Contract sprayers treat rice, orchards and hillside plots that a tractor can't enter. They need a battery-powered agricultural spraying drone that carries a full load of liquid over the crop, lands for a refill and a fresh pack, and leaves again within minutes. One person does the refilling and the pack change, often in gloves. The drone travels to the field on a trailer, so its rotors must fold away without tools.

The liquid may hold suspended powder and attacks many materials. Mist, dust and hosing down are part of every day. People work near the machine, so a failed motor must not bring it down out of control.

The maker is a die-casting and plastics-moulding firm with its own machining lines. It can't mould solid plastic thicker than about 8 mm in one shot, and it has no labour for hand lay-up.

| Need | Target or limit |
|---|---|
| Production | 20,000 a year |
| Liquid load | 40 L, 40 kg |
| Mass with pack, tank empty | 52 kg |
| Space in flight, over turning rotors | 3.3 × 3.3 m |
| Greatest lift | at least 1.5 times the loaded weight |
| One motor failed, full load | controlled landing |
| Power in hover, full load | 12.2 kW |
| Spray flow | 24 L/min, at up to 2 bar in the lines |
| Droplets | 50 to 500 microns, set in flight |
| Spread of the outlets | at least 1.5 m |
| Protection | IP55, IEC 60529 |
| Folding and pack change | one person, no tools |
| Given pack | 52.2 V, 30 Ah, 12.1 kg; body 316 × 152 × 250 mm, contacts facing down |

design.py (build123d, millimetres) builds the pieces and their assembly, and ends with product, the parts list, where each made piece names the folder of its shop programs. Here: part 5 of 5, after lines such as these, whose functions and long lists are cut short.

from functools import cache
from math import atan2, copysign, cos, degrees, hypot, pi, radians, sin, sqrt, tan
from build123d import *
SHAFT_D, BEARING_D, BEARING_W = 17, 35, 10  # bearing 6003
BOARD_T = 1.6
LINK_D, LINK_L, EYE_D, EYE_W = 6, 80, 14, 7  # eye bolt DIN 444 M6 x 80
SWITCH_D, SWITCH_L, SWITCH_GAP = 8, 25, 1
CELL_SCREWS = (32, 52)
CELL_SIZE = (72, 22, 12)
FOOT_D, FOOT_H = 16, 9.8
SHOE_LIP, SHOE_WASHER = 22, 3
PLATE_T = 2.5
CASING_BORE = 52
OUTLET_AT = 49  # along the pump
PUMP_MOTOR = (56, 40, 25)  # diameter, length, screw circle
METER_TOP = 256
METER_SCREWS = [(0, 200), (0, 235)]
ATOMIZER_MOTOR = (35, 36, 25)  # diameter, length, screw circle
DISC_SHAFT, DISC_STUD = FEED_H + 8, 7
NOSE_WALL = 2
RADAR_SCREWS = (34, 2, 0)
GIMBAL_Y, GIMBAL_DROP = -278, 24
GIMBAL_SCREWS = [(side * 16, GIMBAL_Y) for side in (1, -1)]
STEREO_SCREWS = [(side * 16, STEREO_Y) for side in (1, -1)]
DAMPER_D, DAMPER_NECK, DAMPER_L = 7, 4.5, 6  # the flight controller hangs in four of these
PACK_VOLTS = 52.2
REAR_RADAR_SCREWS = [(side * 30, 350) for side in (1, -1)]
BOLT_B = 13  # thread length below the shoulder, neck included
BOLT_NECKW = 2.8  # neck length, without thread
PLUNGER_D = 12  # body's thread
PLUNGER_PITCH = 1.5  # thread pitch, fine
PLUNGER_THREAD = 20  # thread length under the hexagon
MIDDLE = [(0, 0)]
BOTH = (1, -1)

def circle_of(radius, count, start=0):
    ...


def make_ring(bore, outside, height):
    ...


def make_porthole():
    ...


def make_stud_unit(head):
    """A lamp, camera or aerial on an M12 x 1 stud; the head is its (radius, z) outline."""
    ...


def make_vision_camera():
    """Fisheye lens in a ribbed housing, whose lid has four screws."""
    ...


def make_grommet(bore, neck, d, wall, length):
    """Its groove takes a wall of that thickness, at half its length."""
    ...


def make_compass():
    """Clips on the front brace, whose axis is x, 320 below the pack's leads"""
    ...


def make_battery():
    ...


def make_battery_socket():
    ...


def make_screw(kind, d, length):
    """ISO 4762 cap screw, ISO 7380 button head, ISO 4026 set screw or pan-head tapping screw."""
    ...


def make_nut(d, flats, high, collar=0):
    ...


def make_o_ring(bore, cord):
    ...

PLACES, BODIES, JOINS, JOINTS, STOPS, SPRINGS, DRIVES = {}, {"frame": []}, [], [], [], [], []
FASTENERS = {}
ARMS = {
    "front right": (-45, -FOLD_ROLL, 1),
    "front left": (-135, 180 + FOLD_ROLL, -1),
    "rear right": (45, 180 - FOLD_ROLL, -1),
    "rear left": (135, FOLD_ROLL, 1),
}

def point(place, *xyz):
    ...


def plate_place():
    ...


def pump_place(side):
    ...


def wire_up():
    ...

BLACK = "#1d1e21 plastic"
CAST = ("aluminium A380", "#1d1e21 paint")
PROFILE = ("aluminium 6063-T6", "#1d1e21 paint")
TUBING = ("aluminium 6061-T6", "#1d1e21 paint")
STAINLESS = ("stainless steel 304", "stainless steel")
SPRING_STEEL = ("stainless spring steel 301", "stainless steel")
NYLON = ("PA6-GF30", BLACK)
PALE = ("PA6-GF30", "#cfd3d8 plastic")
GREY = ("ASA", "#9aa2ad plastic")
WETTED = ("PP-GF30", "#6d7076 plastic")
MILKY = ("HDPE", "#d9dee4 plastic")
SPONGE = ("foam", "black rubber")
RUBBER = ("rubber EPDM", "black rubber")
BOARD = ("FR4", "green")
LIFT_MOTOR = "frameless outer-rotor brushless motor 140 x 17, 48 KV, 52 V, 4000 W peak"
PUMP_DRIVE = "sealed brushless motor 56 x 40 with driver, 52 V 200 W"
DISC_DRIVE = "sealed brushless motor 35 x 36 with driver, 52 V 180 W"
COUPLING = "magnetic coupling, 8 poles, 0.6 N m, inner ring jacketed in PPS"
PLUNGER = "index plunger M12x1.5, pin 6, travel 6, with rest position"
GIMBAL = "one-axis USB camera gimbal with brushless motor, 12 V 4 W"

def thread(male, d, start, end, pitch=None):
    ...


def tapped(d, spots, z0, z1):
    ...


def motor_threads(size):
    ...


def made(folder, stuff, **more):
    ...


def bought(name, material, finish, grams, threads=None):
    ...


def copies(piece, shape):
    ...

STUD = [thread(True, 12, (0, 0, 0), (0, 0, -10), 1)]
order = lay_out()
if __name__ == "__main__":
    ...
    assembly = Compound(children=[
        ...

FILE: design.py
        *copies("Vision camera", make_vision_camera()),  # Vision camera
        *copies("Radome window", make_porthole()),  # Radome window
        *copies("Compass", make_compass()),  # Compass
        *copies("Board damper", make_grommet(3.1, DAMPER_NECK, DAMPER_D, BOARD_T, DAMPER_L)),  # Board damper
        *copies("Floor grommet", make_grommet(7, 12.4, 17, NOSE_WALL, 6)),  # Floor grommet
        *copies("Lamp", make_stud_unit([(15, 0), (15, 1.5), (13, 3), (11, 2.5)])),  # Lamp
        *copies("Satellite aerial", make_stud_unit([(17, 0), (16, 23), (14, 25)])),  # Satellite aerial
        *copies("Radio aerial", make_stud_unit([(9, 0), (9, 4), (4.5, 8), (4, 58), (2.5, 60)])),  # Radio aerial
        *copies("Battery socket", make_battery_socket()),  # Battery socket
        *copies("Battery", make_battery()),  # Battery
        *copies("Bearing outer ring", make_ring(22.9, BEARING_D, BEARING_W)),  # Bearing outer ring
        *copies("Bearing inner ring", make_ring(SHAFT_D, 22.8, BEARING_W)),  # Bearing inner ring
        *copies("Casing O-ring", make_o_ring(CASING_BORE, 2)),  # Casing O-ring
        *copies("Port O-ring", make_o_ring(19.6, 2)),  # Port O-ring
        *copies("Washer M16", make_ring(17, 30, SHOE_WASHER)),  # Washer M16
        *copies("Washer M8", make_ring(8.4, 16, 1.6)),  # Washer M8
        *copies("Lock nut M8", make_nut(8, 13, 6.8, 2.4)),  # Lock nut M8
        *copies("Lock nut M6", make_nut(6, 10, 5.2, 1.8)),  # Lock nut M6
        *copies("Thin nut M6", make_nut(6, 10, 3)),  # Thin nut M6
        *copies("Plunger nut", make_nut(PLUNGER_D, 18, 6)),  # Plunger nut
        *copies("Lock nut M5", make_nut(5, 8, 4.7, 1.5)),  # Lock nut M5
        *copies("Lock nut M3", make_nut(3, 5.5, 2.4, 1.6)),  # Lock nut M3
        *copies("Panel nut", make_nut(12, 18, 6)),  # Panel nut
        *copies("Set screw M3x6", make_screw("ISO4026", 3, 6)),  # Set screw M3x6
        *copies("Cap screw M4x10", make_screw("ISO4762", 4, 10)),  # Cap screw M4x10
        *copies("Cap screw M4x16", make_screw("ISO4762", 4, 16)),  # Cap screw M4x16
        *copies("Cap screw M5x16", make_screw("ISO4762", 5, 16)),  # Cap screw M5x16
        *copies("Cap screw M5x20", make_screw("ISO4762", 5, 20)),  # Cap screw M5x20
        *copies("Cap screw M6x25", make_screw("ISO4762", 6, 25)),  # Cap screw M6x25
        *copies("Button screw M3x6", make_screw("ISO7380", 3, 6)),  # Button screw M3x6
        *copies("Button screw M3x8", make_screw("ISO7380", 3, 8)),  # Button screw M3x8
        *copies("Button screw M3x10", make_screw("ISO7380", 3, 10)),  # Button screw M3x10
        *copies("Button screw M3x12", make_screw("ISO7380", 3, 12)),  # Button screw M3x12
        *copies("Button screw M4x10", make_screw("ISO7380", 4, 10)),  # Button screw M4x10
        *copies("Button screw M5x8", make_screw("ISO7380", 5, 8)),  # Button screw M5x8
        *copies("Button screw M5x10", make_screw("ISO7380", 5, 10)),  # Button screw M5x10
        *copies("Button screw M5x12", make_screw("ISO7380", 5, 12)),  # Button screw M5x12
        *copies("Button screw M5x30", make_screw("ISO7380", 5, 30)),  # Button screw M5x30
        *copies("Button screw M5x35", make_screw("ISO7380", 5, 35)),  # Button screw M5x35
        *copies("Button screw M5x40", make_screw("ISO7380", 5, 40)),  # Button screw M5x40
        *copies("Button screw M5x45", make_screw("ISO7380", 5, 45)),  # Button screw M5x45
        *copies("Button screw M6x12", make_screw("ISO7380", 6, 12)),  # Button screw M6x12
        *copies("Button screw M6x20", make_screw("ISO7380", 6, 20)),  # Button screw M6x20
        *copies("Tapping screw 2.9x13", make_screw("TAPPING", 2.9, 13)),  # Tapping screw 2.9x13
        *copies("Tapping screw 3.5x16", make_screw("TAPPING", 3.5, 16)),  # Tapping screw 3.5x16
        *copies("Tapping screw 3.5x19", make_screw("TAPPING", 3.5, 19)),  # Tapping screw 3.5x19
    ])

    spin = {f"{arm} {tier} rotor": 1440 * ARMS[arm][2] for arm in ARMS for tier in ("upper", "lower")}
    spray = {drive["joint"]: 3600 for drive in DRIVES if drive["joint"].endswith(("pump", "disc"))}
    product = {
        "name": "Coaxial crop-spraying drone",
        "yearly": 20000,
        "pieces": {
            "Cross frame half": made("cross_frame_half", CAST),
            "Side beam": made("side_beam", PROFILE),
            "Hinge fork": made("hinge_fork", CAST),
            "Arm root": made("arm_root", CAST),
            "Hinge pin": made("hinge_pin", STAINLESS),
            "Lock lever": made("lock_lever", CAST),
            "Lock trunnion": made("lock_trunnion", ("stainless steel 303", "stainless steel")),
            "Lock pawl": made("lock_pawl", NYLON),
            "Lock spring": made("lock_spring", STAINLESS),
            "Motor mount half": made("motor_mount_half", CAST),
            "Controller housing": made("controller_housing", ("aluminium A380", "#34363a paint")),
            "Controller gasket": made("controller_gasket", RUBBER),
            "Controller board": made("controller_board", BOARD),
            "Thermal pad": made("thermal_pad", ("silicone", "grey rubber")),
            "Radio thermal pad": made("radio_thermal_pad", ("silicone", "grey rubber")),
            "Fork bush": made("fork_bush", SPONGE),
            "Tube bush": made("tube_bush", SPONGE),
            "Beam spacer": made("beam_spacer", SPONGE),
            "Window grommet": made("window_grommet", RUBBER),
            "Gate grommet": made("gate_grommet", RUBBER),
            "Arm hook": made("arm_hook", NYLON),
            "Motor base": made("motor_base", ("aluminium A380", "aluminium")),
            "Motor bell": made("motor_bell", ("aluminium A380", "#d5d8dc paint")),
            "Motor shaft": made("motor_shaft", ("stainless steel 303", "stainless steel")),
            "Motor guard": made("motor_guard", PALE),
            "Fan ring": made("fan_ring", PALE),
            "Motor cover": made("motor_cover", PALE),
            "Anticlockwise blade": made("anticlockwise_blade", NYLON),
            "Clockwise blade": made("clockwise_blade", NYLON),
            "Anticlockwise blade inlay": made("anticlockwise_blade_inlay", NYLON),
            "Clockwise blade inlay": made("clockwise_blade_inlay", NYLON),
            "Blade clamp": made("blade_clamp", CAST),
            "Leg socket": made("leg_socket", CAST),
            "Landing hoop": made("landing_hoop", TUBING),
            "Front brace": made("front_brace", TUBING),
            "Rear brace": made("rear_brace", TUBING),
            "Brace clamp": made("brace_clamp", PROFILE),
            "Brace saddle": made("brace_saddle", PROFILE),
            "Tank": made("tank", MILKY),
            "Front tank shoe": made("front_tank_shoe", PROFILE),
            "Rear tank shoe": made("rear_tank_shoe", PROFILE),
            "Sump nut": made("sump_nut", ("PP-GF30", BLACK)),
            "Tank cap": made("tank_cap", ("PP", BLACK)),
            "Cap seal": made("cap_seal", SPONGE),
            "Sump fitting": made("sump_fitting", ("PP", BLACK)),
            "Pump plate": made("pump_plate", ("aluminium 5052-H32", "#1d1e21 paint")),
            "Suction tee": made("suction_tee", WETTED),
            "Pump casing": made("pump_casing", WETTED),
            "Pump cup": made("pump_cup", WETTED),
            "Impeller": made("impeller", ("PPS-GF40", "black plastic")),
            "Magnet carrier": made("magnet_carrier", ("aluminium 6061-T6", "aluminium")),
            "Pump lantern": made("pump_lantern", NYLON),
            "Pump collar": made("pump_collar", CAST),
            "Spray board": made("spray_board", BOARD),
            "Boom clamp body": made("boom_clamp_body", NYLON),
            "Boom clamp cap": made("boom_clamp_cap", NYLON),
            "Inner stalk body": made("inner_stalk_body", NYLON),
            "Inner stalk cap": made("inner_stalk_cap", NYLON),
            "Outer stalk body": made("outer_stalk_body", NYLON),
            "Outer stalk cap": made("outer_stalk_cap", NYLON),
            "Atomizer housing": made("atomizer_housing", NYLON),
            "Feed plate": made("feed_plate", ("PP-GF30", "black plastic")),
            "Feed ring": made("feed_ring", ("PP-GF30", "black plastic")),
            "Spray disc": made("spray_disc", ("PPS-GF40", "#b9bcc0 plastic")),
            "Distribution board": made("distribution_board", BOARD),
            "Avionics board": made("avionics_board", BOARD),
            "Radio board": made("radio_board", BOARD),
            "Radar deck": made("radar_deck", CAST),
            "Module lid": made("module_lid", CAST),
            "Radome": made("radome", ("ASA", "#838b96 plastic")),
            "Nose shell": made("nose_shell", GREY),
            "Nose tray": made("nose_tray", GREY),
            "Hatch": made("hatch", GREY),
            "Hatch seal": made("hatch_seal", SPONGE),
            "Radome seal": made("radome_seal", SPONGE),
            "Plug boot": made("plug_boot", RUBBER),
            "Rear shell": made("rear_shell", GREY),
            "Battery bay": made("battery_bay", NYLON),
            "Battery latch": made("battery_latch", PROFILE),
            "Latch channel": made("latch_channel", PROFILE),
            "Latch spring": made("latch_spring", STAINLESS),
            "Arm tube": bought("carbon fibre tube 50 x 46, cut and drilled", "carbon fibre", "#2b2d31 plastic", 160),
            "Spray boom": bought("carbon fibre tube 22 x 19, cut and drilled", "carbon fibre", "#2b2d31 plastic", 83),
            "Hinge bush": bought("flanged composite bush 12 x 14 x 7, flange 20", "steel with bronze and PTFE lining",
                                 "tin-plated steel", 3.4),
            "Lock pin": bought("hardened pin 6 x 20, knurled at one end", "stainless steel 420", "steel", 4.4),
            "Pawl pin": bought("pin 3 x 22, knurled at one end", *STAINLESS, 1.2),
            "Eye bolt": bought("eye bolt DIN 444 LB M6 x 80, A2-70", *STAINLESS, 20,
                               [thread(True, LINK_D, (EYE_D, 0, 0), (LINK_L, 0, 0))]),
            "Link springs": bought("disc springs DIN 2093 A 12.5 x 6.2 x 0.7, two sets of three", *SPRING_STEEL, 3),
            "Index plunger body": bought(PLUNGER, *STAINLESS, 16,
                                         [thread(True, PLUNGER_D, (0, 0, -1), (0, 0, -PLUNGER_THREAD), PLUNGER_PITCH)]),
            "Index plunger knob": bought(PLUNGER, "steel pin with a PA6 knob", BLACK, 16),
            "Latch pin": bought("pin 5 x 35, knurled at one end", *STAINLESS, 5.4),
            "Pump spindle": bought("ground pin 5 x 30, knurled at one end", "stainless steel 316", "stainless steel",
                                   4.7),
            "Hatch pin": bought("pin 3 x 10, knurled over half its length", *STAINLESS, 0.6),
            "Tank foot": bought("spin-weld boss 16 x 10 with M6 brass insert", *MILKY, 4,
                                tapped(6, MIDDLE, 0, FOOT_H - 0.8)),
            "Hose clip 13": bought("ear clip 13 for hose", *STAINLESS, 1.2),
            "Hose clip 16": bought("ear clip 16 for hose", *STAINLESS, 1.5),
            "Hose clip 21": bought("ear clip 21 for hose", *STAINLESS, 2),
            "Arm switch": bought("inductive proximity switch M8 x 1, 5 V, 2 mm on all metals, with lead", *STAINLESS, 7,
                                 [thread(True, SWITCH_D, (0, 0, 0), (0, 0, -SWITCH_L), 1)]),
            "Stator": bought(LIFT_MOTOR, "electrical steel and copper", "copper", 760),
            "Magnet ring": bought(LIFT_MOTOR, "steel and NdFeB", "steel", 195),
            "Circlip": bought("shaft circlip DIN 471 17 x 1, groove 16.2 x 1.1", "spring steel", "blackened steel",
                              0.8),
            "Blade washer": bought("ptfe washer 10.2 x 30 x 1", "PTFE", "white plastic", 1.4),
            "Shim ring": bought("shim ring DIN 988 17 x 22", "steel", "steel", 0.6),
            "Blade springs": bought("disc springs DIN 2093 B 20 x 10.2 x 0.8, three in series", *SPRING_STEEL, 4.4),
            "Blade bolt": bought("shoulder screw 10 x 30, M8, ISO 7379, 12.9", "alloy steel 12.9", "blackened steel",
                                 32.8, [thread(True, 8, (0, 0, -BOLT_NECKW), (0, 0, -BOLT_B))]),
            "Load cell": bought("beam load cell 50 kg, IP67, with lead", "aluminium", "#1d1e21 paint", 60,
                tapped(5, [(x, 0) for x in CELL_SCREWS], 0, CELL_SIZE[2])),
            "Strainer": bought("basket strainer 50 mesh, with a 40 mm EPDM rim", "rubber EPDM", "black rubber", 6),
            "Level switch": bought("optical liquid level switch 5 V with rubber bush", "rubber EPDM", BLACK, 14),
            "Vent valve": bought("rubber breather valve, push-in, 12 mm", "rubber EPDM", "black rubber", 2),

            "Pump motor": bought(PUMP_DRIVE, "aluminium", "#6d7076 paint", 190, motor_threads(PUMP_MOTOR)),
            "Pump motor rotor": bought(PUMP_DRIVE, "stainless steel", "steel", 32),
            "Inner magnet": bought(COUPLING, "NdFeB in PPS", BLACK, 32),
            "Outer magnet": bought(COUPLING, "NdFeB", "nickel", 45),
            "Flow meter": bought("two-channel electromagnetic flow meter 12 V, 15 L/min each, push-in inlets with O-rings",
                                 "PP", BLACK, 230, tapped(5, METER_SCREWS, 0, 12)),
            "Inner valve": bought("solenoid valve 12 V 3 W, normally shut, through port, with tube clip", "PP", BLACK,
                                  75),
            "Outer valve": bought("solenoid valve 12 V 3 W, normally shut, with tube clip", "PP", BLACK, 72),
            "Atomizer motor": bought(DISC_DRIVE, "aluminium", "black paint", 95, motor_threads(ATOMIZER_MOTOR)),
            "Atomizer motor rotor": bought(DISC_DRIVE, "stainless steel", "steel", 30,
                                           [thread(True, 3, (0, 0, -DISC_SHAFT), (0, 0, -DISC_SHAFT - DISC_STUD))]),
            "Front radar": bought("phased-array radar module 12 V 12 W", "aluminium and FR4", "dark grey paint", 420,
                tapped(4, circle_of(*RADAR_SCREWS), 0, 10)),
            "Rear radar": bought("phased-array radar 12 V 8 W, in its radome", "ASA", "#838b96 plastic", 240,
                tapped(4, [(x, 0) for x, _ in REAR_RADAR_SCREWS], 0, -10)),
            "Gimbal yoke": bought(GIMBAL, "PC", "#3a3d42 plastic", 55,
                tapped(3, [(x, 0) for x, _ in GIMBAL_SCREWS], GIMBAL_DROP, GIMBAL_DROP - 8)),
            "Gimbal camera": bought(GIMBAL, "PC", BLACK, 25),
            "Stereo bar": bought("stereo USB camera module 12 V 3 W", "aluminium", "#3a3d42 paint", 40,
                tapped(3, [(x, 0) for x, _ in STEREO_SCREWS], 0, -8)),
            "Vision camera": bought("fisheye USB camera 12 V 1.5 W, M12 stud", "PC", "#3a3d42 plastic", 30, STUD),
            "Radome window": bought("smoked dome window 14 mm", "PC", BLACK, 0.7),
            "Compass": bought("potted CAN compass 12 V with lead and tube clip", "PA6", BLACK, 10),
            "Board damper": bought("silicone damper grommet M3 with spacer sleeve", "silicone", "grey rubber", 0.4),
            "Floor grommet": bought("rubber grommet 12.5 x 7 for a 2 mm wall", *RUBBER, 1),
            "Lamp": bought("LED lamp 12 V 3 W, M12 stud", "aluminium", "#c9ced6 plastic", 20, STUD),
            "Satellite aerial": bought("RTK helix antenna, M12 stud, with coax", "ASA", "#737a85 plastic", 28, STUD),
            "Radio aerial": bought("dual-band rod antenna, M12 stud, with coax", "ABS", BLACK, 14, STUD),
            "Battery socket": bought("battery socket 60 V, 4 x 150 A contacts, 4 data contacts, 2 guide pins",
                                     "PBT and copper", BLACK, 160),
            "Battery": bought("lithium battery pack 14S 52.2 V 30 Ah with BMS protection, thermistor, fuse and switch",
                "PC", "#33363b plastic", 12100),
            "Bearing outer ring": {"bought": "BEARING 6003"},
            "Bearing inner ring": {"bought": "BEARING 6003"},
            "Casing O-ring": {"bought": "ORING 52x2"},
            "Port O-ring": {"bought": "ORING 19.6x2"},
            "Washer M16": {"bought": "ISO7089 M16"},
            "Washer M8": {"bought": "ISO7089 M8"},
            "Lock nut M8": {"bought": "ISO7040 M8"},
            "Lock nut M6": {"bought": "ISO7040 M6"},
            "Thin nut M6": {"bought": "ISO4035 M6"},
            "Plunger nut": {"bought": "ISO4035 M12x1.5"},
            "Lock nut M5": {"bought": "ISO7040 M5"},
            "Lock nut M3": {"bought": "ISO10511 M3"},
            "Panel nut": {"bought": "ISO4035 M12x1"},
            **{piece: {"bought": f"{kind} {'' if kind == 'TAPPING' else 'M'}{d}x{length}", "finish": "stainless steel"}
               for piece, (kind, d, length) in FASTENERS.items()},
        },
        "bodies": BODIES,
        # The knurls that hold the pressed pins are not drawn
        # Hinge pins, blade bolts and all screws in metal but the hatch's have locking compound
        "joins": JOINS,
        "joints": JOINTS,
        "stops": STOPS,
        "springs": SPRINGS,
        "drives": DRIVES,
        # Rails: the pack gives 52.2 V, 235 A in hover and 620 A at the peak; its own switch and fuse cut all drives.
        #   Distribution board: 12 V 1 A each for flight controller, radio, cameras, radar, and lamps with compass;
        #   the last also backs the flight controller through a diode; 5 V for switches and load cells.
        #   Spray board: 52 V on a 30 A fuse, with a 5 A fuse for each pump and atomizer; fused 12 V outlets; 5 V.
        # Lift motors (30 A, 77 A peak, commutated by back-EMF): phase leads from their controllers.
        # Controllers (XT90; a throttle pair each, CAN as the second way) and lock switches: arm bundles.
        # Front load cells, compass, lamps, front radar, pack data: their own cables to the distribution board.
        # Pumps (4 A), flow meter, level switch, rear load cell, rear radar: their own cables to the spray board.
        # Atomizers (3.5 A) and valves: boom harnesses. Cameras and gimbal: USB pairs to the radio board.
        "harnesses": wire_up(),
        "balances": True,
        "tools": [{"on": "Tank-1", "at": [0, 30, 480], "payload_kg": 40}],
        "carries": [{"on": ["Tank-1"], "newtons": 392}],
        "order": order,
        "show": [
            {"move": {joint: turn / 4 for joint, turn in spin.items()} | {"camera tilt": 60}, "seconds": 1.5},
            {"move": spin | spray, "seconds": 4, "steady": True},
            {"move": {"camera tilt": 0}, "seconds": 0.5},
        ],
        # Boards are varnished, plugs greased and studs capped; the nose drains round the frame
        "spec": {
            "grams": 52000, "volts": PACK_VOLTS, "watts": 12200, "ip": 55,
            "flows": [{"of": "water", "bar": 2, "bore": 6, "in": point(pump_place(1), -30, 0, 0),
                       "out": point(plate_place(), side * (OUTLET_AT + 28), METER_TOP, PLATE_T + 21)} for side in BOTH],
        },
    }
